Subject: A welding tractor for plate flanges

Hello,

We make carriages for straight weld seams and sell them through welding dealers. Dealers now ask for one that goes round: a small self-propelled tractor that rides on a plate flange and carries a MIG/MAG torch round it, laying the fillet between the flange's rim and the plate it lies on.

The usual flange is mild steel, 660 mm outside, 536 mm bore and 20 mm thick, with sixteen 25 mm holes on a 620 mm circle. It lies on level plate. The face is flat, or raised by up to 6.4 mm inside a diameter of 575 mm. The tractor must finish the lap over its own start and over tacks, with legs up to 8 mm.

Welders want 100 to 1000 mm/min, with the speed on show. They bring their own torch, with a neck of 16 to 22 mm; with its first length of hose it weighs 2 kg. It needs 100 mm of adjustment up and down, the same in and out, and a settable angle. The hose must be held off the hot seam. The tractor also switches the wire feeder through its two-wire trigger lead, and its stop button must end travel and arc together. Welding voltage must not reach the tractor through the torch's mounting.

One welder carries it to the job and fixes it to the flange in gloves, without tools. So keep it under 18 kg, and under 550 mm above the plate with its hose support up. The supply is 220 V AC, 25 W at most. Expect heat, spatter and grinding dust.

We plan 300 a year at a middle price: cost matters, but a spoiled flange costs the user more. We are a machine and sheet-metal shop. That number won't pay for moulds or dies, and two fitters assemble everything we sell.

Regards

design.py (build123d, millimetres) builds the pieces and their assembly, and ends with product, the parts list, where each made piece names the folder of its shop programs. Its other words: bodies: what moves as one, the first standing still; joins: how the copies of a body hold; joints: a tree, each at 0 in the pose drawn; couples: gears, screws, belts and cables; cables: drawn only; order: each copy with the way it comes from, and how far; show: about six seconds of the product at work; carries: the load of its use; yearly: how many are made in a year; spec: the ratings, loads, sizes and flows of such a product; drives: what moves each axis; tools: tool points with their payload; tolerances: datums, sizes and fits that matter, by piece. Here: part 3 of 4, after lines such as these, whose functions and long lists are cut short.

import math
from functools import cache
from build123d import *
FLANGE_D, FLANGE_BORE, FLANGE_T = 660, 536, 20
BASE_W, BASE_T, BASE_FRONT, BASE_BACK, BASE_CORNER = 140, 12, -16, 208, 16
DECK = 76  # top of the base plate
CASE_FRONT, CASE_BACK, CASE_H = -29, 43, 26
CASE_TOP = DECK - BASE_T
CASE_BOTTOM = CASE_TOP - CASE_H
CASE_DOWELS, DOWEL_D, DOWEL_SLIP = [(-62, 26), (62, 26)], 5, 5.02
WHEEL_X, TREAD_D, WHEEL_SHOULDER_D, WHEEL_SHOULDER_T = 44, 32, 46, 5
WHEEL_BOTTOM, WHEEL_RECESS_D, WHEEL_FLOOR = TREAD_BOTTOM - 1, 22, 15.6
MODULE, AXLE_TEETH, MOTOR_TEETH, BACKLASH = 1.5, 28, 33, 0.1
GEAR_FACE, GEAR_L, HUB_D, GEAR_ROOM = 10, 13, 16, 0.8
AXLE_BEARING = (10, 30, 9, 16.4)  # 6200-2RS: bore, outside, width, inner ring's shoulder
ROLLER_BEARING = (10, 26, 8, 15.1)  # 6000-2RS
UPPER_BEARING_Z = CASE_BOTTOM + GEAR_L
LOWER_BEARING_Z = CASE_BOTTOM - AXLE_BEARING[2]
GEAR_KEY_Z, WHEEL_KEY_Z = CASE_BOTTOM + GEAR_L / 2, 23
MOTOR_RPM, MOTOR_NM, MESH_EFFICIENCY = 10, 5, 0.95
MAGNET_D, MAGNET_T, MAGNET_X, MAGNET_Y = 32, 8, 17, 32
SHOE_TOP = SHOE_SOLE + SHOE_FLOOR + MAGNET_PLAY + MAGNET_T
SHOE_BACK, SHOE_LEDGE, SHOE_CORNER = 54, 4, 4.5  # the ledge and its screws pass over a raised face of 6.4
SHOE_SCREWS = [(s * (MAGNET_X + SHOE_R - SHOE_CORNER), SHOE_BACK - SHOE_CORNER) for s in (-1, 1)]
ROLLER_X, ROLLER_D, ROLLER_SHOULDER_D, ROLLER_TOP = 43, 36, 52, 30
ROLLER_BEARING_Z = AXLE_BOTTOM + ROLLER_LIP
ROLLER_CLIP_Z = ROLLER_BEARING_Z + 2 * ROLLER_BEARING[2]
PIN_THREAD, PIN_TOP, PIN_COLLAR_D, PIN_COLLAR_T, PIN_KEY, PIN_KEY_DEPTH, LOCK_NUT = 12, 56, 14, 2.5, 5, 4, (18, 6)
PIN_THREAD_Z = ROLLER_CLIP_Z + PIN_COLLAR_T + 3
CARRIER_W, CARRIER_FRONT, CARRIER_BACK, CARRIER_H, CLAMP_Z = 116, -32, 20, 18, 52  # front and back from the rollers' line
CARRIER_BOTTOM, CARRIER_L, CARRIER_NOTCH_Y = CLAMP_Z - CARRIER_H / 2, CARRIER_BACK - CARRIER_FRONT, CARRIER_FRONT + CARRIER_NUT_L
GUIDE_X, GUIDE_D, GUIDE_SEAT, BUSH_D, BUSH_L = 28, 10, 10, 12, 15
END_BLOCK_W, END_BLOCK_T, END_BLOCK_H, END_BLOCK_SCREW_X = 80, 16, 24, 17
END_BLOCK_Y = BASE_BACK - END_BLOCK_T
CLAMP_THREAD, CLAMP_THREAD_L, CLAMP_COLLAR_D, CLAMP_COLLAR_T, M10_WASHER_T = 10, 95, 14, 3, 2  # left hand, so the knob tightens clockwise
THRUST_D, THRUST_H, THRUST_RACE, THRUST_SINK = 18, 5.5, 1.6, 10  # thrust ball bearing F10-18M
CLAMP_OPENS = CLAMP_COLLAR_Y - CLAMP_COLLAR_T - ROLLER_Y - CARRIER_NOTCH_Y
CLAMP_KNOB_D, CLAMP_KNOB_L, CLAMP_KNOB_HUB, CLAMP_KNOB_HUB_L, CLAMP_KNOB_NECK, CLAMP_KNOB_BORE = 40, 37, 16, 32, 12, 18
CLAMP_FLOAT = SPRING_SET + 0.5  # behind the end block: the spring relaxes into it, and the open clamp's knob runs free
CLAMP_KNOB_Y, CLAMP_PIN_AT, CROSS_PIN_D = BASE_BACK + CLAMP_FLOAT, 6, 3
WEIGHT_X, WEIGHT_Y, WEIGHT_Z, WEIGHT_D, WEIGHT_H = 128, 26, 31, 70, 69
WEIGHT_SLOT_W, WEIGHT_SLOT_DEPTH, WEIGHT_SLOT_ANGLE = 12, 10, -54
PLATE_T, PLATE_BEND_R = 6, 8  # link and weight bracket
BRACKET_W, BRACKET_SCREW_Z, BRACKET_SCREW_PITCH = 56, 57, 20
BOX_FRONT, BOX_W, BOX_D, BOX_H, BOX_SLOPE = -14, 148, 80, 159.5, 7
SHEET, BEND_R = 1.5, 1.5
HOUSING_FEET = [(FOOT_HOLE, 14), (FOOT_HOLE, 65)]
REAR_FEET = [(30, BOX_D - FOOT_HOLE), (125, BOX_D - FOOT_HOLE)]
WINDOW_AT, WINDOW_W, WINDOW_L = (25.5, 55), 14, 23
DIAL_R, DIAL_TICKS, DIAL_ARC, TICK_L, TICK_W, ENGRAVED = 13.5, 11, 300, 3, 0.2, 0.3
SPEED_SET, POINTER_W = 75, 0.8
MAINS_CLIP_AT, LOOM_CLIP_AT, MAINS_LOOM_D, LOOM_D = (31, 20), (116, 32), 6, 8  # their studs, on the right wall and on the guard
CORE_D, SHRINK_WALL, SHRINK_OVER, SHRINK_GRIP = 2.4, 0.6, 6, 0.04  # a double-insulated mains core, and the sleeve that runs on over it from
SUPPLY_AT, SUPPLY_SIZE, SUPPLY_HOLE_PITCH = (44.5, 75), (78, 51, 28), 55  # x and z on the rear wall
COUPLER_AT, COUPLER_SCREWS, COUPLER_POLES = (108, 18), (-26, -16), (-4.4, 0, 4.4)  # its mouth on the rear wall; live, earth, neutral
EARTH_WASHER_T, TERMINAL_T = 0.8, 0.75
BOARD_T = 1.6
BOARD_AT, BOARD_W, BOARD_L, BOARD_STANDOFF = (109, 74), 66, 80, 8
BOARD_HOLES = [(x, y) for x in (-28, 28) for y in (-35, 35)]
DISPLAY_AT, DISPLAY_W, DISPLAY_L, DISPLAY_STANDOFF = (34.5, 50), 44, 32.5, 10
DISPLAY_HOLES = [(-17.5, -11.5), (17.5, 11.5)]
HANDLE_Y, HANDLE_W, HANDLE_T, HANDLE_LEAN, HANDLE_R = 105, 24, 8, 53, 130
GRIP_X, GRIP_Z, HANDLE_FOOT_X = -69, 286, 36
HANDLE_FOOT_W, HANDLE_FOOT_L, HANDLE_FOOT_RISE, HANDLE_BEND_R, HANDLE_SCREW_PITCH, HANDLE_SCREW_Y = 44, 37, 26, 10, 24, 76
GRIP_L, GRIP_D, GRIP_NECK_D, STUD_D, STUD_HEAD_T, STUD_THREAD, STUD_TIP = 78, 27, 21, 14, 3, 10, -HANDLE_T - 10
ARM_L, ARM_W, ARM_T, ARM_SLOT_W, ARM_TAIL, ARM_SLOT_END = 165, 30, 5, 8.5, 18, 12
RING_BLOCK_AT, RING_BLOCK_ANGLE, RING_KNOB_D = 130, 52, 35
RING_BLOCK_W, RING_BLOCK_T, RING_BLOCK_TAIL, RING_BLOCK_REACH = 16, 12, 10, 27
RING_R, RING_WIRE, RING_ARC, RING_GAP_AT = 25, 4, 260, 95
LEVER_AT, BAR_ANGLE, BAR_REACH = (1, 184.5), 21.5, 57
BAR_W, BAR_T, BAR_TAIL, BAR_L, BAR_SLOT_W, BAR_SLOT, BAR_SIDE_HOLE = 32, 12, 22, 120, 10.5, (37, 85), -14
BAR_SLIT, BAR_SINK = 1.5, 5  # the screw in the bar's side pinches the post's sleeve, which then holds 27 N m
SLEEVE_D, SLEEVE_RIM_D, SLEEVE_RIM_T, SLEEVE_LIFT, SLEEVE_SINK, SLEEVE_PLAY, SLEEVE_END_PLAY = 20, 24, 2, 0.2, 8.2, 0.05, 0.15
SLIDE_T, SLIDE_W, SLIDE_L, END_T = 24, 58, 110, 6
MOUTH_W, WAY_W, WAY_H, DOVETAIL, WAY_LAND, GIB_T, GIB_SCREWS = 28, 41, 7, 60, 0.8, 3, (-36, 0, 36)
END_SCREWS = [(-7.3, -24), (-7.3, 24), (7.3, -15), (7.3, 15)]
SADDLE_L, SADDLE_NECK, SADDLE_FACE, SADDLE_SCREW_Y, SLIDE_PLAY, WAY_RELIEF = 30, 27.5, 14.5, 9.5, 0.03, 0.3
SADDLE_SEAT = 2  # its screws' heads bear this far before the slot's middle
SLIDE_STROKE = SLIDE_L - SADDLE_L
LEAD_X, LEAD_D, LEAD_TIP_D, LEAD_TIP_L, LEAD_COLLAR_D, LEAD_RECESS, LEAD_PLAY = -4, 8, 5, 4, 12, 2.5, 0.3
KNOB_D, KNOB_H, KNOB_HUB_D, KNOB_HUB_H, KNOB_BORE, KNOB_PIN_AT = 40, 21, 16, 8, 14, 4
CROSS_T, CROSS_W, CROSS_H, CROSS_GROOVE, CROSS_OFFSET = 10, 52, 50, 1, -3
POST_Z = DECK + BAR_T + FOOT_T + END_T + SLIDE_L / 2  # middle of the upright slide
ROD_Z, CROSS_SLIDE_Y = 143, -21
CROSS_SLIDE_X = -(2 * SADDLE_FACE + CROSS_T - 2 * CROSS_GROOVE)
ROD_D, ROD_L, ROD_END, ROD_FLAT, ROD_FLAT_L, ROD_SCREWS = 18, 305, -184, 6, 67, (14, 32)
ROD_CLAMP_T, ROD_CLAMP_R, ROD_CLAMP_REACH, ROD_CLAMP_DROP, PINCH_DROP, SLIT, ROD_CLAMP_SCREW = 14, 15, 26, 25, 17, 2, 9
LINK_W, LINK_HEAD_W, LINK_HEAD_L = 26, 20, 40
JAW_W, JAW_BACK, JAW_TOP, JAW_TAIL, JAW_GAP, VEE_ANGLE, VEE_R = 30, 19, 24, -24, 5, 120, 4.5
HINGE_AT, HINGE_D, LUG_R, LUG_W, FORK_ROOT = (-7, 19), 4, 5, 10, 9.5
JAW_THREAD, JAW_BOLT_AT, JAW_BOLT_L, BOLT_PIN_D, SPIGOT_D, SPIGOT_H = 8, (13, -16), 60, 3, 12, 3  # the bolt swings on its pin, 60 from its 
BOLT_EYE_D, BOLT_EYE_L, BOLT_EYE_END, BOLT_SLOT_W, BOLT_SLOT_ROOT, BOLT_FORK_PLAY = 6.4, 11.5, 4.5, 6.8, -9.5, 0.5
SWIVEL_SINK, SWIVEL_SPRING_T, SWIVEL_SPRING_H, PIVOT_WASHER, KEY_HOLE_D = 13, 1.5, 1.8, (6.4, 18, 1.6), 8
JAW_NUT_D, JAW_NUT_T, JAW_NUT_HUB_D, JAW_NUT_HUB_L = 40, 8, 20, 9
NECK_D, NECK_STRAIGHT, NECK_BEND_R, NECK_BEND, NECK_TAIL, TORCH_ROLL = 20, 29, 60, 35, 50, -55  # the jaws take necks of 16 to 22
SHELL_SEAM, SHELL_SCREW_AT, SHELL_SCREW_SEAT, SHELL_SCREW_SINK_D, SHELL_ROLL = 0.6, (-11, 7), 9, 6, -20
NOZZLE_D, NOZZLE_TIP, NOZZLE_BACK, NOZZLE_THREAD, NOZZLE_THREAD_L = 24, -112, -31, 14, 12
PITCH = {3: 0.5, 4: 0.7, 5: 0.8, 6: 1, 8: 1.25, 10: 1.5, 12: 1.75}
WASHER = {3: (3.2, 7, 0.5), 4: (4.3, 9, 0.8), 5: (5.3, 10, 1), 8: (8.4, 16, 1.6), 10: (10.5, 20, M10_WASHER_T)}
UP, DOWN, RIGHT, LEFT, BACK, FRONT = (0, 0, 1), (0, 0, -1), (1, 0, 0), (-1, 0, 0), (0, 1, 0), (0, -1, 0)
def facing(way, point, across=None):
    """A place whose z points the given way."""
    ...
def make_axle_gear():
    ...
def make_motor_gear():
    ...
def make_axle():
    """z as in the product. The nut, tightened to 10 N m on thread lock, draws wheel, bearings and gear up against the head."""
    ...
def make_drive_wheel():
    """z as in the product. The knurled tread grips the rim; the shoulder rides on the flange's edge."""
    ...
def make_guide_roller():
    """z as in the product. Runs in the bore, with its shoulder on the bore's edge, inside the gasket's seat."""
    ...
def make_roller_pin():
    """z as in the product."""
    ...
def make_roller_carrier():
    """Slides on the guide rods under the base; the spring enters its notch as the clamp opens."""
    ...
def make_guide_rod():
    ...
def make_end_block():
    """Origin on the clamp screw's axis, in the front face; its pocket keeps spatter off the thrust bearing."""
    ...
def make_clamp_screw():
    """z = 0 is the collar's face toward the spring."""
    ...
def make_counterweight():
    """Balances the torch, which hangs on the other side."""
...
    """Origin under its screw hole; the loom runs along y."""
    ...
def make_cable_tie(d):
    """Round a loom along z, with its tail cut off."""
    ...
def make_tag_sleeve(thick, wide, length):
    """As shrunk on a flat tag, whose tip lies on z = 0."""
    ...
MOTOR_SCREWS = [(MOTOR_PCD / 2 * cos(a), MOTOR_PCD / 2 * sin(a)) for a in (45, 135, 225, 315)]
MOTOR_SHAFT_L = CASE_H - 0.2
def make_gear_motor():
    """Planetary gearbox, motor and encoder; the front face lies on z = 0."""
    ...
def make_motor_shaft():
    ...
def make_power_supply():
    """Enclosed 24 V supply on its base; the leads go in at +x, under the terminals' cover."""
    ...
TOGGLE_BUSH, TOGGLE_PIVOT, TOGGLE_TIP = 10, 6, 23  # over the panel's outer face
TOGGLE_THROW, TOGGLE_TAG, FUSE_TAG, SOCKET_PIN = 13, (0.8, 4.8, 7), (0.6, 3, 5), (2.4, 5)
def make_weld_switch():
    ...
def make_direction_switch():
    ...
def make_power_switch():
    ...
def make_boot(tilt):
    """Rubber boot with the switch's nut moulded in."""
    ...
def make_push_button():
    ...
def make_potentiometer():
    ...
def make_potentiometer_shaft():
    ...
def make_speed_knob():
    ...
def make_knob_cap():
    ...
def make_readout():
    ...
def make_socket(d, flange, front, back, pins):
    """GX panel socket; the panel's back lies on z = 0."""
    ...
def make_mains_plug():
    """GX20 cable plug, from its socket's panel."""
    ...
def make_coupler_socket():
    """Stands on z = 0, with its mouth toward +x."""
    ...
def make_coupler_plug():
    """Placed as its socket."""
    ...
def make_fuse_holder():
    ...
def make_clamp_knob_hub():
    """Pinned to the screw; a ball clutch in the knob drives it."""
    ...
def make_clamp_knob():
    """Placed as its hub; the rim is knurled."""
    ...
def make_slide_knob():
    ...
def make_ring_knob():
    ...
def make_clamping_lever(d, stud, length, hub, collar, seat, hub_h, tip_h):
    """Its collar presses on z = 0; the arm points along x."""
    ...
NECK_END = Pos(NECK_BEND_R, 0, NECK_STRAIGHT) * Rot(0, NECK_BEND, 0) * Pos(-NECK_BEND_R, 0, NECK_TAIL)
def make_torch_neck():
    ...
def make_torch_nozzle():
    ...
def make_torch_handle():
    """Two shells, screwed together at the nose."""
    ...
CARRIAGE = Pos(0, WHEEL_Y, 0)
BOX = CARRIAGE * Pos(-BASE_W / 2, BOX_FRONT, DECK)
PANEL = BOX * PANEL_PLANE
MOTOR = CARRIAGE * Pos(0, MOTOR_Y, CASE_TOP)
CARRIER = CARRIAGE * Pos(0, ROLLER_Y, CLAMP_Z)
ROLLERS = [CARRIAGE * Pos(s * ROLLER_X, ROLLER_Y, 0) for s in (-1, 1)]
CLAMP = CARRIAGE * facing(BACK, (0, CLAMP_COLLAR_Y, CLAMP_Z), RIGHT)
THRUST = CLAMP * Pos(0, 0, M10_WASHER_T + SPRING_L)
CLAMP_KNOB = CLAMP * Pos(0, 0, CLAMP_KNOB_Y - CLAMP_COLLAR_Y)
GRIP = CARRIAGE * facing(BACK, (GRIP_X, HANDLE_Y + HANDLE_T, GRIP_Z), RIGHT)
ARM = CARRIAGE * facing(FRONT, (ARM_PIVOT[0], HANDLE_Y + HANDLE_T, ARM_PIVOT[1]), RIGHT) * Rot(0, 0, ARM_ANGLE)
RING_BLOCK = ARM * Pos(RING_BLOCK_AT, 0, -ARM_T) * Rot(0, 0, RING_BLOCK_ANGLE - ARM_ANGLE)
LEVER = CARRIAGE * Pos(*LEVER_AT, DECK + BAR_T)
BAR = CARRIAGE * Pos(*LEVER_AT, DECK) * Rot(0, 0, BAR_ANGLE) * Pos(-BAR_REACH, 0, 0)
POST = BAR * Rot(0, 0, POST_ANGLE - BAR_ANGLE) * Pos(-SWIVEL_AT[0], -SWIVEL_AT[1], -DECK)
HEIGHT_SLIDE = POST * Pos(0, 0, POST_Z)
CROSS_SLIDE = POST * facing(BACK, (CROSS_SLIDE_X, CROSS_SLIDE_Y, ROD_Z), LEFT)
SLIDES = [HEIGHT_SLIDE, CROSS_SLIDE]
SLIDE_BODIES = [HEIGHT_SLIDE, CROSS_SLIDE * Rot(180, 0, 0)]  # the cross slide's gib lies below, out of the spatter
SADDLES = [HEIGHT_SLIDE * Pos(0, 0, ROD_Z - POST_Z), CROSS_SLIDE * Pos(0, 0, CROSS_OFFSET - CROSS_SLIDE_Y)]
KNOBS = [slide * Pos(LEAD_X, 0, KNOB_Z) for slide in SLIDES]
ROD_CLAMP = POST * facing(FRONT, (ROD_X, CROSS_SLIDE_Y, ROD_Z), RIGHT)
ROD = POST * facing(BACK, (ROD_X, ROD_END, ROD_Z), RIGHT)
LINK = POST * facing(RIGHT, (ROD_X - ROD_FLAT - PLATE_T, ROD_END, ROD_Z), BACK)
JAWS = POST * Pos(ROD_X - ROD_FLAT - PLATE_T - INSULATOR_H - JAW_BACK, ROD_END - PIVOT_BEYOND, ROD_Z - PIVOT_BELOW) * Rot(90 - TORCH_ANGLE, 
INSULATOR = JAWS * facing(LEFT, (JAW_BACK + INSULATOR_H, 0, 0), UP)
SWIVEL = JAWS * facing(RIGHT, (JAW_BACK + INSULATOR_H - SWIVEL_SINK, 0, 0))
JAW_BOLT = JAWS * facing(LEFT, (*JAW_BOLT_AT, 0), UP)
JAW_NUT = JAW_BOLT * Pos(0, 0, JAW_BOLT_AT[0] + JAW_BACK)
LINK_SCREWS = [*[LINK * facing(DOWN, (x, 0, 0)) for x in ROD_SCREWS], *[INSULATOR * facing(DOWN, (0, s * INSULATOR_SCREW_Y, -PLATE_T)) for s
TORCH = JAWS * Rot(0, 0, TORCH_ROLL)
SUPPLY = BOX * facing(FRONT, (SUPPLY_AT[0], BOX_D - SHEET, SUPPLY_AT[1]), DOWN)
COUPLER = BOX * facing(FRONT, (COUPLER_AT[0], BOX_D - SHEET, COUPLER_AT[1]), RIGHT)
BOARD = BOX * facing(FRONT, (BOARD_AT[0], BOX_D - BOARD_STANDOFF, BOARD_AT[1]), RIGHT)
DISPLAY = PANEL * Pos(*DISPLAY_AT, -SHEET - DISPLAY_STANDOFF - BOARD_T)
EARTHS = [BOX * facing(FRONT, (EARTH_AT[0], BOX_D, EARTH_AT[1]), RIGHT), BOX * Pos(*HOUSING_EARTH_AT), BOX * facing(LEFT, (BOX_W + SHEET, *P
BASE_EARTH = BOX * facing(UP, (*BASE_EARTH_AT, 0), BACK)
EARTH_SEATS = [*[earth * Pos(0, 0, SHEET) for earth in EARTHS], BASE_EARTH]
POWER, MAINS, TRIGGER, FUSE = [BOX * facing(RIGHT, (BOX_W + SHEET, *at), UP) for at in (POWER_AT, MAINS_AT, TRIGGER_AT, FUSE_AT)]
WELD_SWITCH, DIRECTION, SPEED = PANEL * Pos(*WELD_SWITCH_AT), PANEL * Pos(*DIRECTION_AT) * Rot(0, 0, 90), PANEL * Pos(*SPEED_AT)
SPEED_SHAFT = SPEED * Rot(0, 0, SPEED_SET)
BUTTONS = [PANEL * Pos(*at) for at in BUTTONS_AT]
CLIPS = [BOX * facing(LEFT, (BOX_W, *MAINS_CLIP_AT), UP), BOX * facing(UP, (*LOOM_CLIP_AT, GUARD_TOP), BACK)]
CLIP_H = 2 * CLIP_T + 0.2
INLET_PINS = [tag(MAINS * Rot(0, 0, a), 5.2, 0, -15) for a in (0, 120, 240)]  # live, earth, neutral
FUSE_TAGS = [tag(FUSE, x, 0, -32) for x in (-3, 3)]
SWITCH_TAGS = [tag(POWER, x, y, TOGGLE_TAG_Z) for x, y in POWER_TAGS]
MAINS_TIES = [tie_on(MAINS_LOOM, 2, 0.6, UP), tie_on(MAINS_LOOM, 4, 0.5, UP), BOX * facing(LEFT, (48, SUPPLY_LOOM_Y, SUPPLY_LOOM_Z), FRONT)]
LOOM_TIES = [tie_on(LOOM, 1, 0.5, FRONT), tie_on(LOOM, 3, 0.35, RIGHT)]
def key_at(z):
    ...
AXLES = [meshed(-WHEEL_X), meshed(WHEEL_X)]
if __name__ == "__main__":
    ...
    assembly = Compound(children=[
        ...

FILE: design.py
        *[CARRIAGE * facing(DOWN, (x, y, SHOE_TOP - SHOE_LEDGE)) * make_button_screw(4, 10) for x, y in SHOE_SCREWS],  # Shoe screw with thread lock
        MOTOR * make_gear_motor(),  # Travel motor-1
        MOTOR * make_motor_shaft(),  # Motor shaft-1
        *[MOTOR * facing(DOWN, (x, y, GEAR_L + 4.5 - CASE_H)) * make_cap_screw(4, 16) for x, y in MOTOR_SCREWS],  # Motor screw
        MOTOR * key_at(GEAR_KEY_Z - CASE_TOP) * make_key(),  # Key-1
        MOTOR * Pos(0, 0, -CASE_H) * make_motor_gear(),  # Motor gear-1
        MOTOR * Pos(0, 0, -CASE_H - 1) * make_ring(4.3, 12, 1),  # Gear washer-1
        MOTOR * facing(DOWN, (0, 0, -CASE_H - 1)) * make_button_screw(4, 10),  # Gear screw with thread lock-1
        *[axle * make_axle() for axle in AXLES],  # Axle
        *[axle * key_at(z) * make_key() for axle in AXLES for z in (GEAR_KEY_Z, WHEEL_KEY_Z)],  # Key
        *[axle * Pos(0, 0, CASE_BOTTOM) * make_axle_gear() for axle in AXLES],  # Axle gear
        *[axle * Pos(0, 0, z) * make_inner_ring(*AXLE_BEARING) for axle in AXLES for z in (UPPER_BEARING_Z, LOWER_BEARING_Z)],  # Axle bearing inner
        *[axle * Pos(0, 0, z) * make_outer_ring(*AXLE_BEARING) for axle in AXLES for z in (UPPER_BEARING_Z, LOWER_BEARING_Z)],  # Axle bearing outer
        *[axle * make_drive_wheel() for axle in AXLES],  # Drive wheel
        *[axle * facing(DOWN, (0, 0, WHEEL_FLOOR)) * make_ring(*WASHER[8]) for axle in AXLES],  # Washer M8
        *[axle * facing(DOWN, (0, 0, WHEEL_FLOOR - WASHER[8][2])) * make_nut(8, 13, 6.8) for axle in AXLES],  # Wheel nut with thread lock

        *[CARRIAGE * facing(BACK, (s * GUIDE_X, CASE_BACK - GUIDE_SEAT, CLAMP_Z)) * make_guide_rod() for s in (-1, 1)],  # Guide rod
        CARRIAGE * Pos(0, END_BLOCK_Y, CLAMP_Z) * make_end_block(),  # End block-1
        *[CARRIAGE * facing(DOWN, (s * END_BLOCK_SCREW_X, END_BLOCK_Y + END_BLOCK_T / 2, CASE_TOP - END_BLOCK_H + 5)) * make_cap_screw(5, 30) for s in (-1, 1)],  # End block screw
        CARRIER * make_roller_carrier(),  # Roller carrier-1
        *[CARRIER * facing(way, (s * GUIDE_X, y, 0)) * make_ring(GUIDE_D + 0.05, BUSH_D, BUSH_L) for way, y in ((BACK, CARRIER_FRONT + 0.5), (FRONT, CARRIER_BACK - 0.5)) for s in (-1, 1)],  # Guide bush
        *[roller * make_roller_pin() for roller in ROLLERS],  # Roller pin
        *[roller * facing(DOWN, (0, 0, CARRIER_BOTTOM), BACK) * make_nut(PIN_THREAD, *LOCK_NUT) for roller in ROLLERS],  # Roller lock nut
        *[roller * make_guide_roller() for roller in ROLLERS],  # Guide roller
        *[roller * Pos(0, 0, ROLLER_BEARING_Z + k * ROLLER_BEARING[2]) * make_inner_ring(*ROLLER_BEARING) for roller in ROLLERS for k in (0, 1)],  # Roller bearing inner
        *[roller * Pos(0, 0, ROLLER_BEARING_Z + k * ROLLER_BEARING[2]) * make_outer_ring(*ROLLER_BEARING) for roller in ROLLERS for k in (0, 1)],  # Roller bearing outer
        *[roller * Pos(0, 0, ROLLER_CLIP_Z) * make_circlip(21.6, 27.2, 1.2, 5.3) for roller in ROLLERS],  # Bore circlip
        *[roller * Pos(0, 0, ROLLER_BEARING_Z - 1) * make_circlip(9.6, 13.2, 1, 2.4) for roller in ROLLERS],  # Shaft circlip
        CLAMP * make_clamp_screw(),  # Clamp screw-1
        CLAMP * make_ring(*WASHER[10]),  # Washer M10-1
        CLAMP * Pos(0, 0, M10_WASHER_T) * make_clamp_spring(),  # Clamp spring-1
        THRUST * make_thrust_race(),  # Thrust bearing turning race-1
        THRUST * Pos(0, 0, THRUST_H - THRUST_RACE) * make_ring(CLAMP_THREAD + 0.2, THRUST_D, THRUST_RACE),  # Thrust bearing fixed race-1
        CLAMP_KNOB * make_clamp_knob_hub(),  # Clamp knob hub-1
        CLAMP_KNOB * make_clamp_knob(),  # Clamp knob-1
        CLAMP_KNOB * facing(RIGHT, (0, 0, CLAMP_PIN_AT)) * make_spring_pin(CROSS_PIN_D, CLAMP_KNOB_HUB),  # Spring pin-1

        CARRIAGE * Pos(WEIGHT_X, WEIGHT_Y, WEIGHT_Z - PLATE_T) * make_weight_bracket(),  # Weight bracket-1
        *[CARRIAGE * facing(RIGHT, (BASE_W / 2 + PLATE_T, WEIGHT_Y + s * BRACKET_SCREW_PITCH / 2, BRACKET_SCREW_Z)) * make_cap_screw(6, 16) for s in (-1, 1)],  # Bracket screw
        CARRIAGE * Pos(WEIGHT_X, WEIGHT_Y, WEIGHT_Z) * Rot(0, 0, WEIGHT_SLOT_ANGLE) * make_counterweight(),  # Counterweight-1
        CARRIAGE * facing(DOWN, (WEIGHT_X, WEIGHT_Y, WEIGHT_Z - PLATE_T)) * make_button_screw(8, 20),  # Weight screw with thread lock-1

        BOX * make_housing(),  # Housing-1
        BOX * make_rear_wall(),  # Rear wall-1
        PANEL * make_panel(),  # Panel-1
        *[BOX * Pos(x, y, SHEET) * make_clinch_nut(4) for x, y in HOUSING_FEET + REAR_FEET],  # Foot nut
        *[BOX * facing(DOWN, (x, y, 5 - BASE_T)) * make_cap_screw(4, 12) for x, y in HOUSING_FEET + REAR_FEET],  # Foot screw
        *[PANEL * facing(DOWN, (x, y, -2 * SHEET)) * make_clinch_nut(3) for x, y in PANEL_SCREWS],  # Clinch nut
        *[BOX * facing(LEFT, (BOX_W - SHEET, y, z)) * make_clinch_nut(3) for y, z in SIDE_SCREWS],  # Clinch nut
        *[BOX * facing(FRONT, (x, BOX_D - 2 * SHEET, z)) * make_clinch_nut(3) for x, z in BACK_SCREWS],  # Clinch nut

        *[PANEL * Pos(x, y) * make_pan_screw(6) for x, y in PANEL_SCREWS],  # Box screw
        *[BOX * facing(RIGHT, (BOX_W + SHEET, y, z)) * make_pan_screw(6) for y, z in SIDE_SCREWS],  # Box screw
        *[BOX * facing(BACK, (x, BOX_D, z)) * make_pan_screw(6) for x, z in BACK_SCREWS],  # Box screw
        SUPPLY * make_power_supply(),  # Power supply-1
        *[BOX * facing(BACK, (x, BOX_D, z)) * make_ring(*WASHER[3]) for x, z in SUPPLY_SCREWS],  # Washer M3
        *[BOX * facing(BACK, (x, BOX_D + WASHER[3][2], z)) * make_pan_screw(4) for x, z in SUPPLY_SCREWS],  # Supply screw
        COUPLER * make_coupler_socket(),  # Mains coupler socket-1
        COUPLER * make_coupler_plug(),  # Mains coupler plug-1
        *[BOX * facing(BACK, (x, BOX_D, z)) * make_pan_screw(6) for x, z in COUPLER_HOLES],  # Coupler screw
        *[BOX * facing(FRONT, (x, BOX_D, z)) * make_standoff(BOARD_STANDOFF) for x, z in BOARD_POSTS],  # Board standoff
        BOARD * make_control_board(),  # Control board-1
        *[BOARD * Pos(x, y, BOARD_T) * make_pan_screw(6) for x, y in BOARD_HOLES],  # Board screw
        *[earth * make_clinch_stud() for earth in EARTHS],  # Earth stud
        *[seat * make_ring(4.3, 8, EARTH_WASHER_T) for seat in EARTH_SEATS],  # Toothed washer
        *[seat * Pos(0, 0, EARTH_WASHER_T) * make_ring_terminal() for seat in EARTH_SEATS],  # Earth terminal
        *[earth * Pos(0, 0, SHEET + EARTH_WASHER_T + TERMINAL_T) * make_nut(4, 7, 3.2) for earth in EARTHS],  # Earth nut
        BASE_EARTH * Pos(0, 0, EARTH_WASHER_T + TERMINAL_T) * make_cap_screw(4, 8),  # Earth screw-1
        PANEL * Pos(*WINDOW_AT, -2 * SHEET) * make_window(),  # Window-1
        *[PANEL * facing(DOWN, (x, y, -SHEET)) * make_weld_bush() for x, y in DISPLAY_POSTS],  # Display standoff
        DISPLAY * make_display_board(),  # Display board-1
        PANEL * Pos(*WINDOW_AT, -SHEET - DISPLAY_STANDOFF) * make_readout(),  # Readout-1
        *[DISPLAY * facing(DOWN, (x, y, 0)) * make_pan_screw(6) for x, y in DISPLAY_HOLES],  # Board screw
        WELD_SWITCH * make_weld_switch(),  # Weld switch-1
        DIRECTION * make_direction_switch(),  # Direction switch-1
        POWER * make_power_switch(),  # Power switch-1
        *[place * make_boot(-TOGGLE_THROW) for place in (WELD_SWITCH, POWER)],  # Switch boot
        DIRECTION * make_boot(0),  # Direction switch boot-1
        BUTTONS[0] * make_push_button(),  # Start button-1
        BUTTONS[1] * make_push_button(),  # Stop button-1
        *[place * Pos(0, 0, -SHEET - 2.5) * make_nut(12, 14, 2.5) for place in (*BUTTONS, FUSE)],  # Panel nut
        SPEED * make_potentiometer(),  # Speed potentiometer-1
        SPEED_SHAFT * make_potentiometer_shaft(),  # Potentiometer shaft-1
        SPEED * make_nut(7, 10, 2.5),  # Potentiometer nut-1
        SPEED_SHAFT * make_speed_knob(),  # Speed knob-1
        SPEED_SHAFT * make_knob_cap(),  # Speed knob cap-1
        FUSE * make_fuse_holder(),  # Fuse holder-1
        MAINS * Pos(0, 0, -SHEET) * make_socket(20, 24, 13, 8.5, 3),  # Mains socket-1
        MAINS * make_nut(20, 23, 2),  # Mains socket nut-1
        MAINS * Pos(0, 0, -SHEET) * make_mains_plug(),  # Mains plug-1
        TRIGGER * Pos(0, 0, -SHEET) * make_socket(16, 19, 11.5, 7.5, 2),  # Trigger socket-1
        TRIGGER * make_nut(16, 18, 2),  # Trigger socket nut-1
        BOX * make_mains_guard(),  # Mains guard-1
        *[pin * Pos(0, 0, -SOCKET_PIN[1]) * make_ring(SOCKET_PIN[0] - SHRINK_GRIP, CORE_D + 2 * SHRINK_WALL, SOCKET_PIN[1] + SHRINK_OVER) for pin in INLET_PINS],  # Inlet sleeve
        *[tip * make_tag_sleeve(*FUSE_TAG) for tip in FUSE_TAGS],  # Fuse sleeve
        *[tip * make_tag_sleeve(*TOGGLE_TAG) for tip in SWITCH_TAGS],  # Switch sleeve
        *[clip * Pos(0, 0, -SHEET) * make_clinch_stud() for clip in CLIPS],  # Clip stud
        CLIPS[0] * make_cable_clip(MAINS_LOOM_D),  # Mains clip-1
        CLIPS[1] * make_cable_clip(LOOM_D),  # Loom clip-1
        *[clip * Pos(0, 0, CLIP_H) * make_ring(*WASHER[4]) for clip in CLIPS],  # Washer M4
        *[clip * Pos(0, 0, CLIP_H + WASHER[4][2]) * make_nut(4, 7, 3.2) for clip in CLIPS],  # Clip nut with thread lock
        *[place * make_cable_tie(MAINS_LOOM_D - 0.5) for place in MAINS_TIES],  # Mains tie
        *[place * make_cable_tie(LOOM_D) for place in LOOM_TIES],  # Loom tie

        CARRIAGE * Pos(HANDLE_FOOT_X, HANDLE_Y + HANDLE_T, DECK) * make_handle(),  # Handle-1
        *[CARRIAGE * Pos(HANDLE_FOOT_X + s * HANDLE_SCREW_PITCH / 2, HANDLE_SCREW_Y, DECK + HANDLE_T) * make_cap_screw(6, 20) for s in (-1, 1)],  # Handle screw
        GRIP * make_grip(),  # Grip-1
        GRIP * make_grip_stud(),  # Grip stud-1
        GRIP * facing(DOWN, (0, 0, -HANDLE_T)) * make_dome_nut(),  # Dome nut-1
        ARM * make_cable_arm(),  # Cable arm-1
        ARM * facing(DOWN, (0, 0, -ARM_T)) * make_ring(*WASHER[8]),  # Washer M8-3
        ARM * facing(DOWN, (0, 0, -ARM_T - WASHER[8][2])) * make_cap_screw(8, 20),  # Arm screw-1
        RING_BLOCK * make_ring_block(),  # Ring block-1
        RING_BLOCK * Pos(RING_BLOCK_REACH + RING_R + RING_WIRE / 2, 0, -RING_BLOCK_T / 2) * Rot(0, 0, RING_GAP_AT + 180 - RING_ARC / 2 - RING_BLOCK_ANGLE) * make_cable_ring(),  # Cable ring-1
        RING_BLOCK * Pos(0, 0, ARM_T) * make_ring_knob(),  # Ring knob-1

        BAR * make_swing_bar(),  # Swing bar-1
        LEVER * make_ring(*WASHER[10]),  # Washer M10-2
        LEVER * Pos(0, 0, M10_WASHER_T) * Rot(0, 0, 28) * make_clamping_lever(10, 25, 92, 24, 18.5, 9, 36, 54),  # Bar lever-1
        BAR * facing(FRONT, (BAR_SIDE_HOLE, BAR_SINK - BAR_W / 2, BAR_T / 2)) * make_cap_screw(5, 25),  # Swivel lock screw-1
        BAR * make_swivel_sleeve(),  # Swivel sleeve-1
        BAR * facing(DOWN, (0, 0, SLEEVE_SINK)) * make_cap_screw(8, 14),  # Swivel screw with thread lock-1
        HEIGHT_SLIDE * Rot(180, 0, 0) * Pos(0, 0, SLIDE_L / 2) * make_post_foot(),  # Post foot-1
        CROSS_SLIDE * Rot(180, 0, 0) * Pos(0, 0, SLIDE_L / 2) * make_end_plate(),  # End plate-1
        *[slide * make_slide_body() for slide in SLIDE_BODIES],  # Slide body
        *[slide * Pos(0, 0, SLIDE_L / 2) * make_knob_plate() for slide in SLIDES],  # Knob plate
        *[slide * Rot(turn, 0, 0) * Pos(x, y, SLIDE_L / 2 + END_T - 4) * make_cap_screw(4, 10) for slide in SLIDES for turn in (0, 180) for x, y in END_SCREWS],  # End screw
        *[slide * make_gib() for slide in SLIDE_BODIES],  # Gib
        *[slide * facing(BACK, (0, WAY_W / 2 + GIB_T + 5, z)) * make_set_screw(4, 5) for slide in SLIDE_BODIES for z in GIB_SCREWS],  # Gib screw with thread lock
        *[slide * Pos(LEAD_X, 0, 0) * make_lead_screw() for slide in SLIDES],  # Lead screw
        *[knob * make_slide_knob() for knob in KNOBS],  # Slide knob
        *[knob * facing(RIGHT, (0, 0, KNOB_PIN_AT)) * make_spring_pin(CROSS_PIN_D, KNOB_HUB_D) for knob in KNOBS],  # Spring pin
        *[saddle * make_saddle() for saddle in SADDLES],  # Saddle
        *[saddle * facing(RIGHT, (-SADDLE_SEAT, s * SADDLE_SCREW_Y, 0)) * make_cap_screw(5, 20) for saddle in SADDLES for s in (-1, 1)],  # Saddle screw
        POST * Pos(CROSS_SLIDE_X / 2, CROSS_OFFSET, ROD_Z) * make_cross_plate(),  # Cross plate-1

        ROD_CLAMP * make_rod_clamp(),  # Rod clamp-1
        *[CROSS_SLIDE * facing(LEFT, (WAY_FLOOR + 5.3, s * ROD_CLAMP_SCREW, 0)) * make_cap_screw(5, 12) for s in (-1, 1)],  # Rod clamp screw with thread lock
        ROD_CLAMP * facing(LEFT, (-ROD_CLAMP_R, -PINCH_DROP, 0), DOWN) * make_clamping_lever(6, 25, 63, 15, 11, 6, 22, 35),  # Rod lever-1
        ROD * make_torch_rod(),  # Torch rod-1
        LINK * make_link(),  # Link-1
        *[seat * make_ring(*WASHER[5]) for seat in LINK_SCREWS],  # Washer M5
        *[seat * Pos(0, 0, WASHER[5][2]) * make_cap_screw(5, 16) for seat in LINK_SCREWS],  # Link screw
        INSULATOR * make_insulator(),  # Insulator-1
        SWIVEL * make_ring(*PIVOT_WASHER),  # Pivot washer-1
        SWIVEL * Pos(0, 0, PIVOT_WASHER[2]) * make_disc_spring(14, 6.4, SWIVEL_SPRING_T, SWIVEL_SPRING_H),  # Pivot disc spring-1
        SWIVEL * Pos(0, 0, PIVOT_WASHER[2] + SWIVEL_SPRING_H) * make_cap_screw(6, 16),  # Pivot screw-1
        JAWS * make_fixed_jaw(),  # Fixed jaw-1
        JAWS * make_moving_jaw(),  # Moving jaw-1
        JAWS * Pos(*HINGE_AT) * make_spring_pin(HINGE_D, JAW_W - 2),  # Hinge pin-1
        JAW_BOLT * make_jaw_bolt(),  # Jaw bolt-1
        JAWS * Pos(*JAW_BOLT_AT) * make_spring_pin(BOLT_PIN_D, JAW_W - 2),  # Bolt pin-1
        JAW_NUT * make_jaw_nut(),  # Jaw nut-1
        TORCH * make_torch_neck(),  # Torch neck-1
        TORCH * make_torch_nozzle(),  # Torch nozzle-1
        TORCH * NECK_END * Rot(0, 0, SHELL_ROLL) * make_torch_handle(),  # Torch handle-1
    ])


# ================================================================ the product
def at(place, *point):
    return [round(v, 3) for v in (place * Pos(*point)).position]


def way(place, direction=UP):
    return [round(v, 5) for v in (place * Pos(*direction)).position - place.position]


def copies(name, first, last=None):
    return [f"{name}-{k}" for k in (range(first, last + 1) if last else range(1, first + 1))]


def made(folder, material, finish, *threads):
    return {"folder": folder, "material": material, "finish": finish} | ({"threads": list(threads)} if threads else {})


def bought(name, finish, material, grams, *threads, **more):
    return {"bought": name, "finish": finish, "material": material, "grams": grams} | ({"threads": list(threads)} if threads else {}) | more


def standard(name, finish="blackened steel"):
    return {"bought": name, "finish": finish}


def thread(male, d, z0, z1, pitch=None, x=0, y=0):
    return {"male": male, "d": d, "pitch": pitch or PITCH[d], "from": [x, y, z0], "to": [x, y, z1]}


def put(names, direction=None, travel=30):
    return {"put": [names] if isinstance(names, str) else names} | ({"from": list(direction), "travel": travel} if direction else {})


def group(name, *steps):
    return {"group": name, "steps": list(steps)}


ALUMINIUM, MILD, SHEET_STEEL, C45, CASE_STEEL = "aluminium 6061-T6", "mild steel S235", "steel DC01", "steel C45", "case-hardening steel 16MnCr5"
FREE_CUTTING, BLACK_STEEL, BLACK_PAINT, BLACK_PLASTIC, ZINC = "free-cutting steel 11SMnPb30", "blackened steel", "black paint", "black plastic", "zinc steel"
S355 = "structural steel S355"
BLUE, COPPER_RED = "#0a8fdc paint", "#7d4038 paint"
GEAR_MOTOR = "planetary gear motor 42 mm, 24 V 15 W, 504:1, 10 rpm, 5 N m, with encoder"
TORCH_NAME = "MIG/MAG torch, 350 A, neck 20"
SEALED_6200 = "deep groove ball bearing 6200-2RS, 10 x 30 x 9"
SEALED_6000 = "deep groove ball bearing 6000-2RS, 10 x 26 x 8"
THRUST_BEARING = "thrust ball bearing F10-18M, 10 x 18 x 5.5"
CLAMP_KNOB_NAME = "torque-limiting knurled knob 40, bore 10, cross-pinned; slips at 0.8 N m clockwise as it tightens, locks anticlockwise as it loosens"
SPEED_POT = "potentiometer 16 mm, 10k linear, bush M7 x 0.75"
TRACTOR_GRAMS, FLANGE_GRAMS = 15000, 17600
SPEED_KNOB = "skirted control knob 21 mm for a 6 mm D shaft"

PIECES = {
    "Flange": bought("plate flange 660 x 536 x 20: the user's workpiece, which is also the track", "#7b7375 paint", MILD, FLANGE_GRAMS),
    "Weld bead": bought("fillet weld, leg 6: part of the user's workpiece", "steel", MILD, 33),
    "Torch neck": bought(TORCH_NAME, "#5d584e paint", "brass C360", 190, thread(True, NOZZLE_THREAD, NOZZLE_BACK - NOZZLE_THREAD_L, NOZZLE_BACK, 1), prop=True),
    "Torch nozzle": bought("gas nozzle with contact tip", "#6b5a4c paint", "copper", 110, thread(False, NOZZLE_THREAD, NOZZLE_BACK - NOZZLE_THREAD_L - 2, NOZZLE_BACK, 1), prop=True),
    "Torch handle": bought(TORCH_NAME, "#8f4038 plastic", "PA6-GF30", 150, prop=True),

    "Base plate": made("base_plate", ALUMINIUM, "aluminium"),
    "Gear case": made("gear_case", ALUMINIUM, "aluminium"),
    "Gear cover": made("gear_cover", MILD, BLACK_STEEL),
    "Motor gear": made("motor_gear", CASE_STEEL, "steel"),
    "Axle gear": made("axle_gear", CASE_STEEL, "steel"),
    "Axle": made("axle", C45, "steel"),
    "Drive wheel": made("drive_wheel", CASE_STEEL, BLACK_STEEL),
    "Guide roller": made("guide_roller", "alloy steel 42CrMo4", BLACK_STEEL),
    "Roller pin": made("roller_pin", C45, BLACK_STEEL, thread(True, PIN_THREAD, PIN_THREAD_Z, PIN_TOP)),
    "Roller carrier": made("roller_carrier", MILD, BLACK_STEEL, *[thread(False, PIN_THREAD, -CARRIER_H / 2, CARRIER_H / 2, x=s * ROLLER_X) for s in (-1, 1)],
                           {"male": False, "d": CLAMP_THREAD, "pitch": PITCH[CLAMP_THREAD], "from": [0, CARRIER_FRONT, 0], "to": [0, CARRIER_NOTCH_Y, 0]}),
    "Guide rod": made("guide_rod", "hardened shaft steel", "chrome"),
    "End block": made("end_block", MILD, BLACK_STEEL),
    "Clamp screw": made("clamp_screw", C45, BLACK_STEEL, thread(True, CLAMP_THREAD, -CLAMP_COLLAR_T - CLAMP_THREAD_L, -CLAMP_COLLAR_T - 3)),
    "Counterweight": made("counterweight", FREE_CUTTING, ZINC),
    "Weight bracket": made("weight_bracket", MILD, BLACK_PAINT),
    "Housing": made("housing", SHEET_STEEL, BLUE),
    "Rear wall": made("rear_wall", SHEET_STEEL, BLUE),
    "Panel": made("panel", "stainless steel 304", "stainless steel"),
    "Window": made("window", "acrylic", "#e0203a plastic"),
    "Control board": made("control_board", "FR4", "green"),
    "Display board": made("display_board", "FR4", "green"),
    "Handle": made("handle", MILD, BLACK_PAINT),
    "Grip": made("grip", "phenolic laminate", BLACK_PLASTIC),
    "Grip stud": made("grip_stud", FREE_CUTTING, ZINC, thread(True, STUD_THREAD, STUD_TIP, -3)),
    "Cable arm": made("cable_arm", S355, BLACK_STEEL),
    "Ring block": made("ring_block", MILD, BLACK_STEEL),
    "Cable ring": made("cable_ring", S355, BLACK_STEEL),
    "Swing bar": made("swing_bar", MILD, ZINC),
    "Post foot": made("post_foot", ALUMINIUM, "aluminium"),
    "Slide body": made("slide_body", ALUMINIUM, "aluminium"),
    "End plate": made("end_plate", ALUMINIUM, "aluminium"),
    "Knob plate": made("knob_plate", ALUMINIUM, "aluminium"),
    "Gib": made("gib", MILD, "steel"),
    "Saddle": made("saddle", "brass C360", "brass", thread(False, LEAD_D, -SADDLE_L / 2, SADDLE_L / 2, x=LEAD_X)),
    "Lead screw": made("lead_screw", C45, BLACK_STEEL, thread(True, LEAD_D, LEAD_PLAY - SLIDE_L / 2, SLIDE_L / 2 - 2.2)),
    "Cross plate": made("cross_plate", MILD, ZINC),
    "Rod clamp": made("rod_clamp", ALUMINIUM, "aluminium"),
    "Torch rod": made("torch_rod", FREE_CUTTING, ZINC),
    "Link": made("link", MILD, BLACK_STEEL),
    "Insulator": made("insulator", "phenolic laminate", "#6a2f28 plastic"),
    "Fixed jaw": made("fixed_jaw", ALUMINIUM, COPPER_RED),
    "Moving jaw": made("moving_jaw", ALUMINIUM, COPPER_RED),
    "Jaw nut": made("jaw_nut", FREE_CUTTING, BLACK_STEEL, thread(False, JAW_THREAD, 0, JAW_NUT_HUB_L + JAW_NUT_T)),
    "Jaw bolt": made("jaw_bolt", C45, BLACK_STEEL, thread(True, JAW_THREAD, BOLT_EYE_L, JAW_BOLT_L - 2.5)),
    "Swivel sleeve": made("swivel_sleeve", FREE_CUTTING, BLACK_STEEL),
    "Magnet shoe": made("magnet_shoe", ALUMINIUM, "aluminium"),
    "Mains guard": made("mains_guard", "stainless steel 304", "stainless steel"),

    "Travel motor": bought(GEAR_MOTOR, "steel", "steel", 725, *[thread(False, 4, 0, 9, x=x, y=y) for x, y in MOTOR_SCREWS]),
    "Motor shaft": bought(GEAR_MOTOR, "steel", "steel", 25, thread(False, 4, -MOTOR_SHAFT_L, 10 - MOTOR_SHAFT_L)),
    "Key": bought("parallel key DIN6885 A 3 x 3 x 10, steel C45", "steel", C45, 0.66),
    "Axle bearing inner": bought(SEALED_6200, "steel", "bearing steel 100Cr6", 8),
    "Axle bearing outer": bought(SEALED_6200, "steel", "bearing steel 100Cr6", 24),
    "Roller bearing inner": bought(SEALED_6000, "steel", "bearing steel 100Cr6", 5),
    "Roller bearing outer": bought(SEALED_6000, "steel", "bearing steel 100Cr6", 14),
    "Bore circlip": bought("bore circlip DIN 472 26 x 1.2, groove 27.2 x 1.3", BLACK_STEEL, "spring steel", 1.7, flexible=True),
    "Shaft circlip": bought("shaft circlip DIN 471 10 x 1, groove 9.6 x 1.1", BLACK_STEEL, "spring steel", 0.34, flexible=True),
    "Guide bush": bought("wrapped composite bush 10 x 12 x 15", "bronze", "phosphor bronze", 3.9),
    "Clamp spring": bought("die spring ISO 10243, heavy, 20 x 10 x 51, 94 N/mm, drawn as pressed to 43", "red paint", "spring steel", 38),
    "Clamp knob": bought(CLAMP_KNOB_NAME, "aluminium", "aluminium", 75),
    "Clamp knob hub": bought(CLAMP_KNOB_NAME, BLACK_STEEL, "steel", 39),
    "Thrust bearing turning race": bought(THRUST_BEARING, "steel", "bearing steel 100Cr6", 3.6),
    "Thrust bearing fixed race": bought(THRUST_BEARING, "steel", "bearing steel 100Cr6", 2),
    "Magnet": standard(f"MAGNET {MAGNET_D}x{MAGNET_T}", "nickel"),  # grade N42SH, for 150 deg C
    "Pivot disc spring": bought("conical spring washer DIN 6796 M6, 6.4 x 14 x 1.5, drawn as pressed to 4 kN", BLACK_STEEL, "spring steel", 1.43),
    "Pivot washer": bought("large washer ISO 7093 M6, 6.4 x 18 x 1.6", ZINC, "steel", 2.8),
    "Spring pin": bought("slotted spring pin ISO 8752 3 x 16, heavy duty, 6.32 kN", BLACK_STEEL, "spring steel", 0.55, flexible=True),
    "Case dowel": standard(f"ISO2338 {DOWEL_D}x16", "steel"),
    "Hinge pin": bought("slotted spring pin ISO 8752 4 x 28, heavy duty, 11.24 kN", BLACK_STEEL, "spring steel", 1.7, flexible=True),
    "Bolt pin": bought("slotted spring pin ISO 8752 3 x 28, heavy duty, 6.32 kN", BLACK_STEEL, "spring steel", 0.96, flexible=True),
    "Case screw": standard("ISO4762 M6x40"),
    "Cover screw": standard("ISO4762 M4x20"),
    "Shoe screw with thread lock": standard("ISO7380 M4x10"),
    "Motor screw": standard("ISO4762 M4x16"),
    "Gear screw with thread lock": standard("ISO7380 M4x10"),
    "Gear washer": bought("large washer ISO 7093 M4, 4.3 x 12 x 1", ZINC, "steel", 0.8),
    "Wheel nut with thread lock": standard("ISO4032 M8", ZINC),
    "Roller lock nut": standard(f"ISO4035 M{PIN_THREAD}", ZINC),
    "End block screw": standard("ISO4762 M5x30"),
    "Bracket screw": standard("ISO4762 M6x16"),
    "Weight screw with thread lock": standard("ISO7380 M8x20"),
    "Foot screw": standard("ISO4762 M4x12"),
    "Handle screw": standard("ISO4762 M6x20"),
    "Arm screw": standard("ISO4762 M8x20"),
    "Swivel screw with thread lock": standard("ISO4762 M8x14"),
    "Swivel lock screw": standard("ISO4762 M5x25"),
    "End screw": standard("ISO4762 M4x10"),
    "Gib screw with thread lock": standard("ISO4026 M4x5"),
    "Saddle screw": standard("ISO4762 M5x20"),
    "Rod clamp screw with thread lock": standard("ISO4762 M5x12"),
    "Link screw": standard("ISO4762 M5x16"),
    "Pivot screw": standard("ISO4762 M6x16"),
    "Box screw": standard("ISO7045 M3x6", ZINC),
    "Coupler screw": standard("ISO7045 M3x6", ZINC),
    "Board screw": standard("ISO7045 M3x6", ZINC),
    "Supply screw": standard("ISO7045 M3x4", ZINC),  # enters 2 mm, all that the supply allows
    "Dome nut": standard("DIN1587 M10", "chrome"),
    "Earth nut": standard("ISO4032 M4", ZINC),
    "Earth screw": standard("ISO4762 M4x8", ZINC),
    **{f"Washer M{d}": standard(f"ISO7089 M{d}", ZINC) for d in WASHER},
    "Clinch nut": standard("CLINCH M3", ZINC),
    "Foot nut": standard("CLINCH M4", ZINC),
    "Board standoff": standard(f"STANDOFF M3x{BOARD_STANDOFF}", ZINC),
    "Display standoff": bought(f"tapped weld stud ISO 13918 IT, M3 x {DISPLAY_STANDOFF}", "stainless steel", "stainless steel 304", 1.3, thread(False, 3, DISPLAY_STANDOFF - 6, DISPLAY_STANDOFF)),
    "Earth stud": standard("STUD M4x12", "stainless steel"),  # hardened, so that it clinches in the stainless panel too
    "Clip stud": standard("STUD M4x12", "stainless steel"),
    "Clip nut with thread lock": standard("ISO4032 M4", ZINC),
    "Mains clip": bought(f"nylon P-clip {MAINS_LOOM_D} mm, 10 wide, M4, black", BLACK_PLASTIC, "PA6", 0.65, flexible=True),
    "Loom clip": bought(f"nylon P-clip {LOOM_D} mm, 10 wide, M4, black", BLACK_PLASTIC, "PA6", 0.75, flexible=True),
    **{f"{loom} tie": bought("cable tie 2.5 x 100, nylon, 80 N", "white plastic", "PA6", 0.15, flexible=True) for loom in ("Mains", "Loom")},
    **{f"{part} sleeve": bought(f"polyolefin heat-shrink sleeve {size}, 600 V, 125 deg C", BLACK_PLASTIC, "HDPE", grams, flexible=True)
       for part, size, grams in (("Inlet", "4.8/1.6", 0.06), ("Fuse", "4.8/1.6", 0.1), ("Switch", "6/2", 0.2))},
    "Toothed washer": bought("toothed lock washer DIN 6798 A 4.3", ZINC, "spring steel", 0.15),
    "Earth terminal": bought("crimp ring terminal M4", "tin", "copper", 0.7),
    "Slide knob": bought("star knob 40, bore 8, cross-pinned", BLACK_PLASTIC, "PA6-GF30", 24),
    "Ring knob": bought("star knob 35 with stud M8 x 16", BLACK_PLASTIC, "PA6-GF30", 25, thread(True, 8, -16, 0)),
    "Bar lever": bought("adjustable clamping lever M10x25-92", BLACK_PAINT, "zinc", 198, thread(True, 10, -25, 0)),
    "Rod lever": bought("adjustable clamping lever M6x25-63", BLACK_PAINT, "zinc", 70, thread(True, 6, -25, 0)),

    "Power supply": bought("enclosed power supply 24 V 25 W, 1.1 A, 78 x 51 x 28, with terminal cover", "aluminium", "aluminium", 170, *[thread(False, 3, 0, 2, x=s * SUPPLY_HOLE_PITCH / 2) for s in (-1, 1)]),
    "Readout": bought("three-digit LED display 0.36 in, 22.5 x 14 x 7.2, red, common anode", "#e0203a plastic", "PC", 3),
    "Weld switch": bought("toggle switch on-off, 250 V 15 A, bush M12", BLACK_PLASTIC, "bakelite", 26, thread(True, 12, 0, TOGGLE_BUSH, 1)),
    "Direction switch": bought("toggle switch on-off-on, 250 V 15 A, bush M12", BLACK_PLASTIC, "bakelite", 28, thread(True, 12, 0, TOGGLE_BUSH, 1)),
    "Power switch": bought("toggle switch on-off, two poles, 250 V 15 A, bush M12", BLACK_PLASTIC, "bakelite", 32, thread(True, 12, 0, TOGGLE_BUSH, 1)),
    "Direction switch boot": bought("sealing boot with nut M12 for a toggle switch", "black rubber", "rubber", 4, thread(False, 12, 0, TOGGLE_BUSH, 1)),
    "Switch boot": bought("sealing boot with nut M12 for a toggle switch", "black rubber", "rubber", 4, thread(False, 12, 0, TOGGLE_BUSH, 1)),
    "Start button": bought("push button 12 mm, normally open, 3 A", BLACK_PLASTIC, "PA6", 6, thread(True, 12, -11, 0, 0.75)),
    "Stop button": bought("push button 12 mm, normally closed, 3 A", BLACK_PLASTIC, "PA6", 6, thread(True, 12, -11, 0, 0.75)),
    "Panel nut": bought("panel nut M12 x 0.75", "nickel", "brass C360", 1.2, thread(False, 12, 0, 2.5, 0.75)),
    "Speed potentiometer": bought(SPEED_POT, ZINC, "steel", 7, thread(True, 7, 0, 5.5, 0.75)),
    "Potentiometer shaft": bought(SPEED_POT, "aluminium", "aluminium", 1.5),
    "Potentiometer nut": bought("panel nut M7 x 0.75", "nickel", "brass C360", 1, thread(False, 7, 0, 2.5, 0.75)),
    "Speed knob": bought(SPEED_KNOB, BLACK_PLASTIC, "ABS", 4),
    "Speed knob cap": bought(SPEED_KNOB, "aluminium", "aluminium", 0.2),
    "Fuse holder": bought("panel fuse holder with fuse 5 x 20, T 1 A 250 V", BLACK_PLASTIC, "bakelite", 6, thread(True, 12, -12, 0, 0.75)),
    "Mains socket": bought("GX20 panel socket, 3 pins, 250 V 10 A", "nickel", "zinc", 20, thread(True, 20, 0, 13, 1)),
    "Mains socket nut": bought("panel nut M20 x 1", "nickel", "brass C360", 2.4, thread(False, 20, 0, 2, 1)),
    "Mains plug": bought("GX20 cable plug, 3 poles, with cable clamp, 250 V 10 A", "nickel", "zinc", 41, thread(False, 20, 4.5, 13, 1)),
    "Mains coupler socket": bought("keyed chassis connector, 3 poles with leading earth, 250 V 16 A", "white plastic", "PA6", 6, *[thread(False, 3, 0, 6, x=x) for x in COUPLER_SCREWS]),
    "Mains coupler plug": bought("keyed latching cable connector, 3 poles with leading earth, 250 V 16 A", "white plastic", "PA6", 6),
    "Trigger socket": bought("GX16 panel socket, 2 pins, 125 V 7 A", "nickel", "zinc", 12, thread(True, 16, 0, 11.5, 1)),
    "Trigger socket nut": bought("panel nut M16 x 1", "nickel", "brass C360", 1.4, thread(False, 16, 0, 2, 1)),
}

SIDES = {"left": 1, "right": 2}
SLEEVES = {name: part for kind, count, part in (("Inlet", 3, "Mains socket-1"), ("Fuse", 2, "Fuse holder-1"), ("Switch", 4, "Power switch-1")) for name in copies(f"{kind} sleeve", count)}
PANEL_PARTS = ["Panel-1", "Window-1", *copies("Display standoff", 2), "Display board-1", "Readout-1", *copies("Board screw", 5, 6), "Weld switch-1", "Direction switch boot-1",
               "Direction switch-1", "Power switch-1", *copies("Switch boot", 2), "Start button-1", "Stop button-1", *copies("Panel nut", 3), "Speed potentiometer-1",
               "Potentiometer nut-1", "Fuse holder-1", "Mains socket-1", "Mains socket nut-1", "Mains plug-1", "Trigger socket-1", "Trigger socket nut-1",
               "Mains guard-1", *SLEEVES, *copies("Clip stud", 2), "Mains clip-1", "Loom clip-1", *copies("Washer M4", 2), *copies("Clip nut with thread lock", 2)]
EARTH_PARTS = ["Earth stud", "Toothed washer", "Earth terminal", "Earth nut"]
BASE_EARTH_PARTS = ["Toothed washer-4", "Earth terminal-4", "Earth screw-1"]
TORCH_PARTS = ["Torch neck-1", "Torch nozzle-1", "Torch handle-1"]

def pair(name, k):
    return copies(name, 2 * k - 1, 2 * k)


def slide_parts(k):
    return [f"Slide body-{k}", f"Knob plate-{k}", f"Gib-{k}", *copies("End screw", 8 * k - 7, 8 * k), *copies("Gib screw with thread lock", 3 * k - 2, 3 * k)]


BODIES = {
    "work": ["Flange-1", "Weld bead-1"],
    "carriage": ["Base plate-1", "Gear case-1", "Gear cover-1", *copies("Case dowel", 2), *copies("Case screw", 2), *copies("Cover screw", 2), "Travel motor-1", *copies("Motor screw", 4),
                 "Magnet shoe-1", *copies("Magnet", 2), *copies("Shoe screw with thread lock", 2), "Thrust bearing fixed race-1",
                 *copies("Axle bearing outer", 4), *copies("Guide rod", 2), "End block-1", *copies("End block screw", 2), "Weight bracket-1", *copies("Bracket screw", 2),
                 "Counterweight-1", "Weight screw with thread lock-1", "Housing-1", "Rear wall-1", *copies("Foot nut", 4), *copies("Foot screw", 4), *copies("Clinch nut", 10), *copies("Box screw", 10),
                 "Power supply-1", *copies("Washer M3", 2), *copies("Supply screw", 2), *copies("Board standoff", 4), "Control board-1", *copies("Board screw", 4),
                 "Mains coupler socket-1", "Mains coupler plug-1", *copies("Coupler screw", 2), *copies("Mains tie", 3), *copies("Loom tie", 2),
                 *[copy for name in EARTH_PARTS for copy in copies(name, 3)], *BASE_EARTH_PARTS, *PANEL_PARTS, "Handle-1", *copies("Handle screw", 2), "Grip-1", "Grip stud-1", "Dome nut-1", "Washer M8-3", "Arm screw-1",
                 "Washer M10-2", "Bar lever-1"],
    "motor shaft": ["Motor shaft-1", "Key-1", "Motor gear-1", "Gear washer-1", "Gear screw with thread lock-1"],
    **{f"{side} wheel": [f"Axle-{k}", *copies("Key", 2 * k, 2 * k + 1), f"Axle gear-{k}", *pair("Axle bearing inner", k), f"Drive wheel-{k}", f"Washer M8-{k}", f"Wheel nut with thread lock-{k}"] for side, k in SIDES.items()},
    "carrier": ["Roller carrier-1", *copies("Guide bush", 4), *copies("Roller pin", 2), *copies("Roller lock nut", 2), *copies("Roller bearing inner", 4), *copies("Shaft circlip", 2)],
    **{f"{side} roller": [f"Guide roller-{k}", *pair("Roller bearing outer", k), f"Bore circlip-{k}"] for side, k in SIDES.items()},
    "clamp screw": ["Clamp screw-1", "Washer M10-1", "Clamp spring-1", "Thrust bearing turning race-1", "Clamp knob hub-1", "Clamp knob-1", "Spring pin-1"],
    "speed knob": ["Potentiometer shaft-1", "Speed knob-1", "Speed knob cap-1"],
    "cable arm": ["Cable arm-1"],
    "cable ring": ["Ring block-1", "Cable ring-1", "Ring knob-1"],
    "swing bar": ["Swing bar-1", "Swivel lock screw-1"],
    "post": ["Swivel sleeve-1", "Swivel screw with thread lock-1", "Post foot-1", *slide_parts(1)],
    "height screw": ["Lead screw-1", "Slide knob-1", "Spring pin-2"],
    "saddles": [*copies("Saddle", 2), *copies("Saddle screw", 4), "Cross plate-1"],
    "cross slide": [*slide_parts(2), "End plate-1", "Rod clamp-1", *copies("Rod clamp screw with thread lock", 2), "Rod lever-1"],
    "cross screw": ["Lead screw-2", "Slide knob-2", "Spring pin-3"],
    "rod": ["Torch rod-1", "Link-1", *copies("Washer M5", 4), *copies("Link screw", 4), "Insulator-1"],
    "torch clamp": ["Fixed jaw-1", "Bolt pin-1", "Pivot washer-1", "Pivot disc spring-1", "Pivot screw-1"],
    "jaw bolt": ["Jaw bolt-1"],
    "jaw": ["Moving jaw-1", "Hinge pin-1"],
    "jaw nut": ["Jaw nut-1"],
    "torch": TORCH_PARTS,
}

# The torch's 100 mm of adjustment: each slide's screw gives 80; the torch in its jaws adds 25 up and down, and the rod in its clamp over 200 fore and aft.
HEIGHT_RANGE = [POST_Z - ROD_Z - SLIDE_STROKE / 2, POST_Z - ROD_Z + SLIDE_STROKE / 2]
CROSS_RANGE = [CROSS_OFFSET - CROSS_SLIDE_Y - SLIDE_STROKE / 2, CROSS_OFFSET - CROSS_SLIDE_Y + SLIDE_STROKE / 2]
LEAD, CLAMP_LEAD = PITCH[LEAD_D] / 360, PITCH[CLAMP_THREAD] / 360  # mm a degree
RAISED = {"height knob": -HEIGHT_RANGE[1] / LEAD}
ROD_OUT = 130
JAW_NUT_TURNS = 360 * (JAW_BOLT_L - JAW_BOLT_AT[0] - JAW_BACK - JAW_NUT_HUB_L - JAW_NUT_T) / PITCH[JAW_THREAD]  # degrees, until it meets the bolt's head
BOLT_SWING = 135
STEP_UP = MOTOR_TEETH / AXLE_TEETH  # 11.8 rpm at the wheels is 1185 mm/min along the seam
WHEEL_NM = MOTOR_NM / STEP_UP * MESH_EFFICIENCY  # for both wheels: 250 N at the treads, which grip to 180 N (240 at the knob's worst) and so slip before the motor stalls
LAP = 360 * FLANGE_D / TREAD_D  # degrees of the wheels


def joint(name, kind, on, moves, place, direction=UP, **more):
    return {"name": name, "type": kind, "on": on, "moves": moves, "at": at(place, 0, 0, 0), "axis": way(place, direction)} | more


JOINTS = [
    joint("travel", "hinge", "work", "carriage", Pos(0, 0, FLANGE_T), lifts_off=True),
    joint("motor shaft", "hinge", "carriage", "motor shaft", MOTOR),
    *[joint(f"{side} wheel", "hinge", "carriage", f"{side} wheel", AXLES[k - 1] * Pos(0, 0, CASE_BOTTOM)) for side, k in SIDES.items()],
    # The screw floats as its spring relaxes, until the knob's hub meets the end block.
    joint("clamp knob", "turn-slide", "carriage", "clamp screw", CLAMP, range={"slide": [-CLAMP_FLOAT, 0], "turn": [0, CLAMP_OPENS / CLAMP_LEAD]}),
    joint("clamp", "slide", "carriage", "carrier", CARRIER, BACK, range=[0, CLAMP_OPENS]),
    *[joint(f"{side} roller", "hinge", "carrier", f"{side} roller", ROLLERS[k - 1] * Pos(0, 0, FLANGE_T)) for side, k in SIDES.items()],
    joint("speed", "hinge", "carriage", "speed knob", SPEED, range=[-DIAL_ARC / 2 - SPEED_SET, DIAL_ARC / 2 - SPEED_SET]),
    joint("arm", "turn-slide", "carriage", "cable arm", ARM, axis=way(ARM, RIGHT), about=way(ARM), range={"slide": [-73, ARM_TAIL - ARM_SLOT_END], "turn": [-111, 20]}, holds_by=["Washer M8-3", "Cable arm-1"]),
    joint("ring", "turn-slide", "cable arm", "cable ring", RING_BLOCK, axis=way(ARM, RIGHT), about=way(ARM), range=[-107.5, ARM_L - ARM_TAIL - ARM_SLOT_END - RING_BLOCK_AT], holds_by=["Ring knob-1", "Cable arm-1"]),
    joint("bar", "turn-slide", "carriage", "swing bar", LEVER, axis=way(BAR, LEFT), about=list(UP), range={"slide": [BAR_SLOT[0] - BAR_REACH, BAR_SLOT[1] - BAR_REACH], "turn": [-30, 10]}, holds_by=["Washer M10-2", "Swing bar-1"], after=RAISED),
    joint("swivel", "hinge", "swing bar", "post", BAR, range=[-133, 29], holds_by=["Swing bar-1", "Swivel sleeve-1"], after=RAISED),
    joint("height knob", "hinge", "post", "height screw", KNOBS[0], range=[-v / LEAD for v in HEIGHT_RANGE[::-1]], after={"work angle": 35}),
    joint("height", "slide", "post", "saddles", SADDLES[0], range=HEIGHT_RANGE),
    joint("cross", "slide", "saddles", "cross slide", SADDLES[1], range=CROSS_RANGE),
    joint("cross knob", "hinge", "cross slide", "cross screw", KNOBS[1], range=[v / LEAD for v in CROSS_RANGE], after=RAISED),
    # The rod turns right round, and the torch with it, once it is pushed out clear of the box.
    joint("rod", "turn-slide", "cross slide", "rod", ROD_CLAMP, range=[ROD_END + LINK_HEAD_L - CROSS_SLIDE_Y + ROD_CLAMP_T / 2, ROD_OUT], holds_by=["Rod clamp-1", "Torch rod-1"], comes_out=True, after=RAISED | {"rod.slide": ROD_OUT}),
    joint("work angle", "hinge", "rod", "torch clamp", SWIVEL, holds_by=["Fixed jaw-1", "Insulator-1"], after=RAISED | {"rod.slide": ROD_OUT, "rod.turn": 180, "torch.turn": -90 - TORCH_ROLL}),
    # The nut is eased, the bolt swung out and the jaw opened; the torch is then laid in from the side, nozzle and all.
    joint("jaw bolt", "hinge", "torch clamp", "jaw bolt", JAWS * Pos(*JAW_BOLT_AT), range=[0, BOLT_SWING], holds_by=["Jaw nut-1", "Moving jaw-1"], after=RAISED | {"jaw nut": JAW_NUT_TURNS}),
    joint("jaw nut", "screw", "jaw bolt", "jaw nut", JAW_NUT, pitch=PITCH[JAW_THREAD], range=[0, JAW_NUT_TURNS]),
    joint("jaw", "hinge", "torch clamp", "jaw", JAWS * Pos(*HINGE_AT), DOWN, range=[0, 174], holds_by=["Jaw nut-1", "Moving jaw-1"], after=RAISED | {"jaw nut": JAW_NUT_TURNS, "jaw bolt": 90}),
    joint("torch", "turn-slide", "torch clamp", "torch", JAWS, range=[-18, 16], holds_by=["Moving jaw-1", "Torch neck-1"], after=RAISED),
]
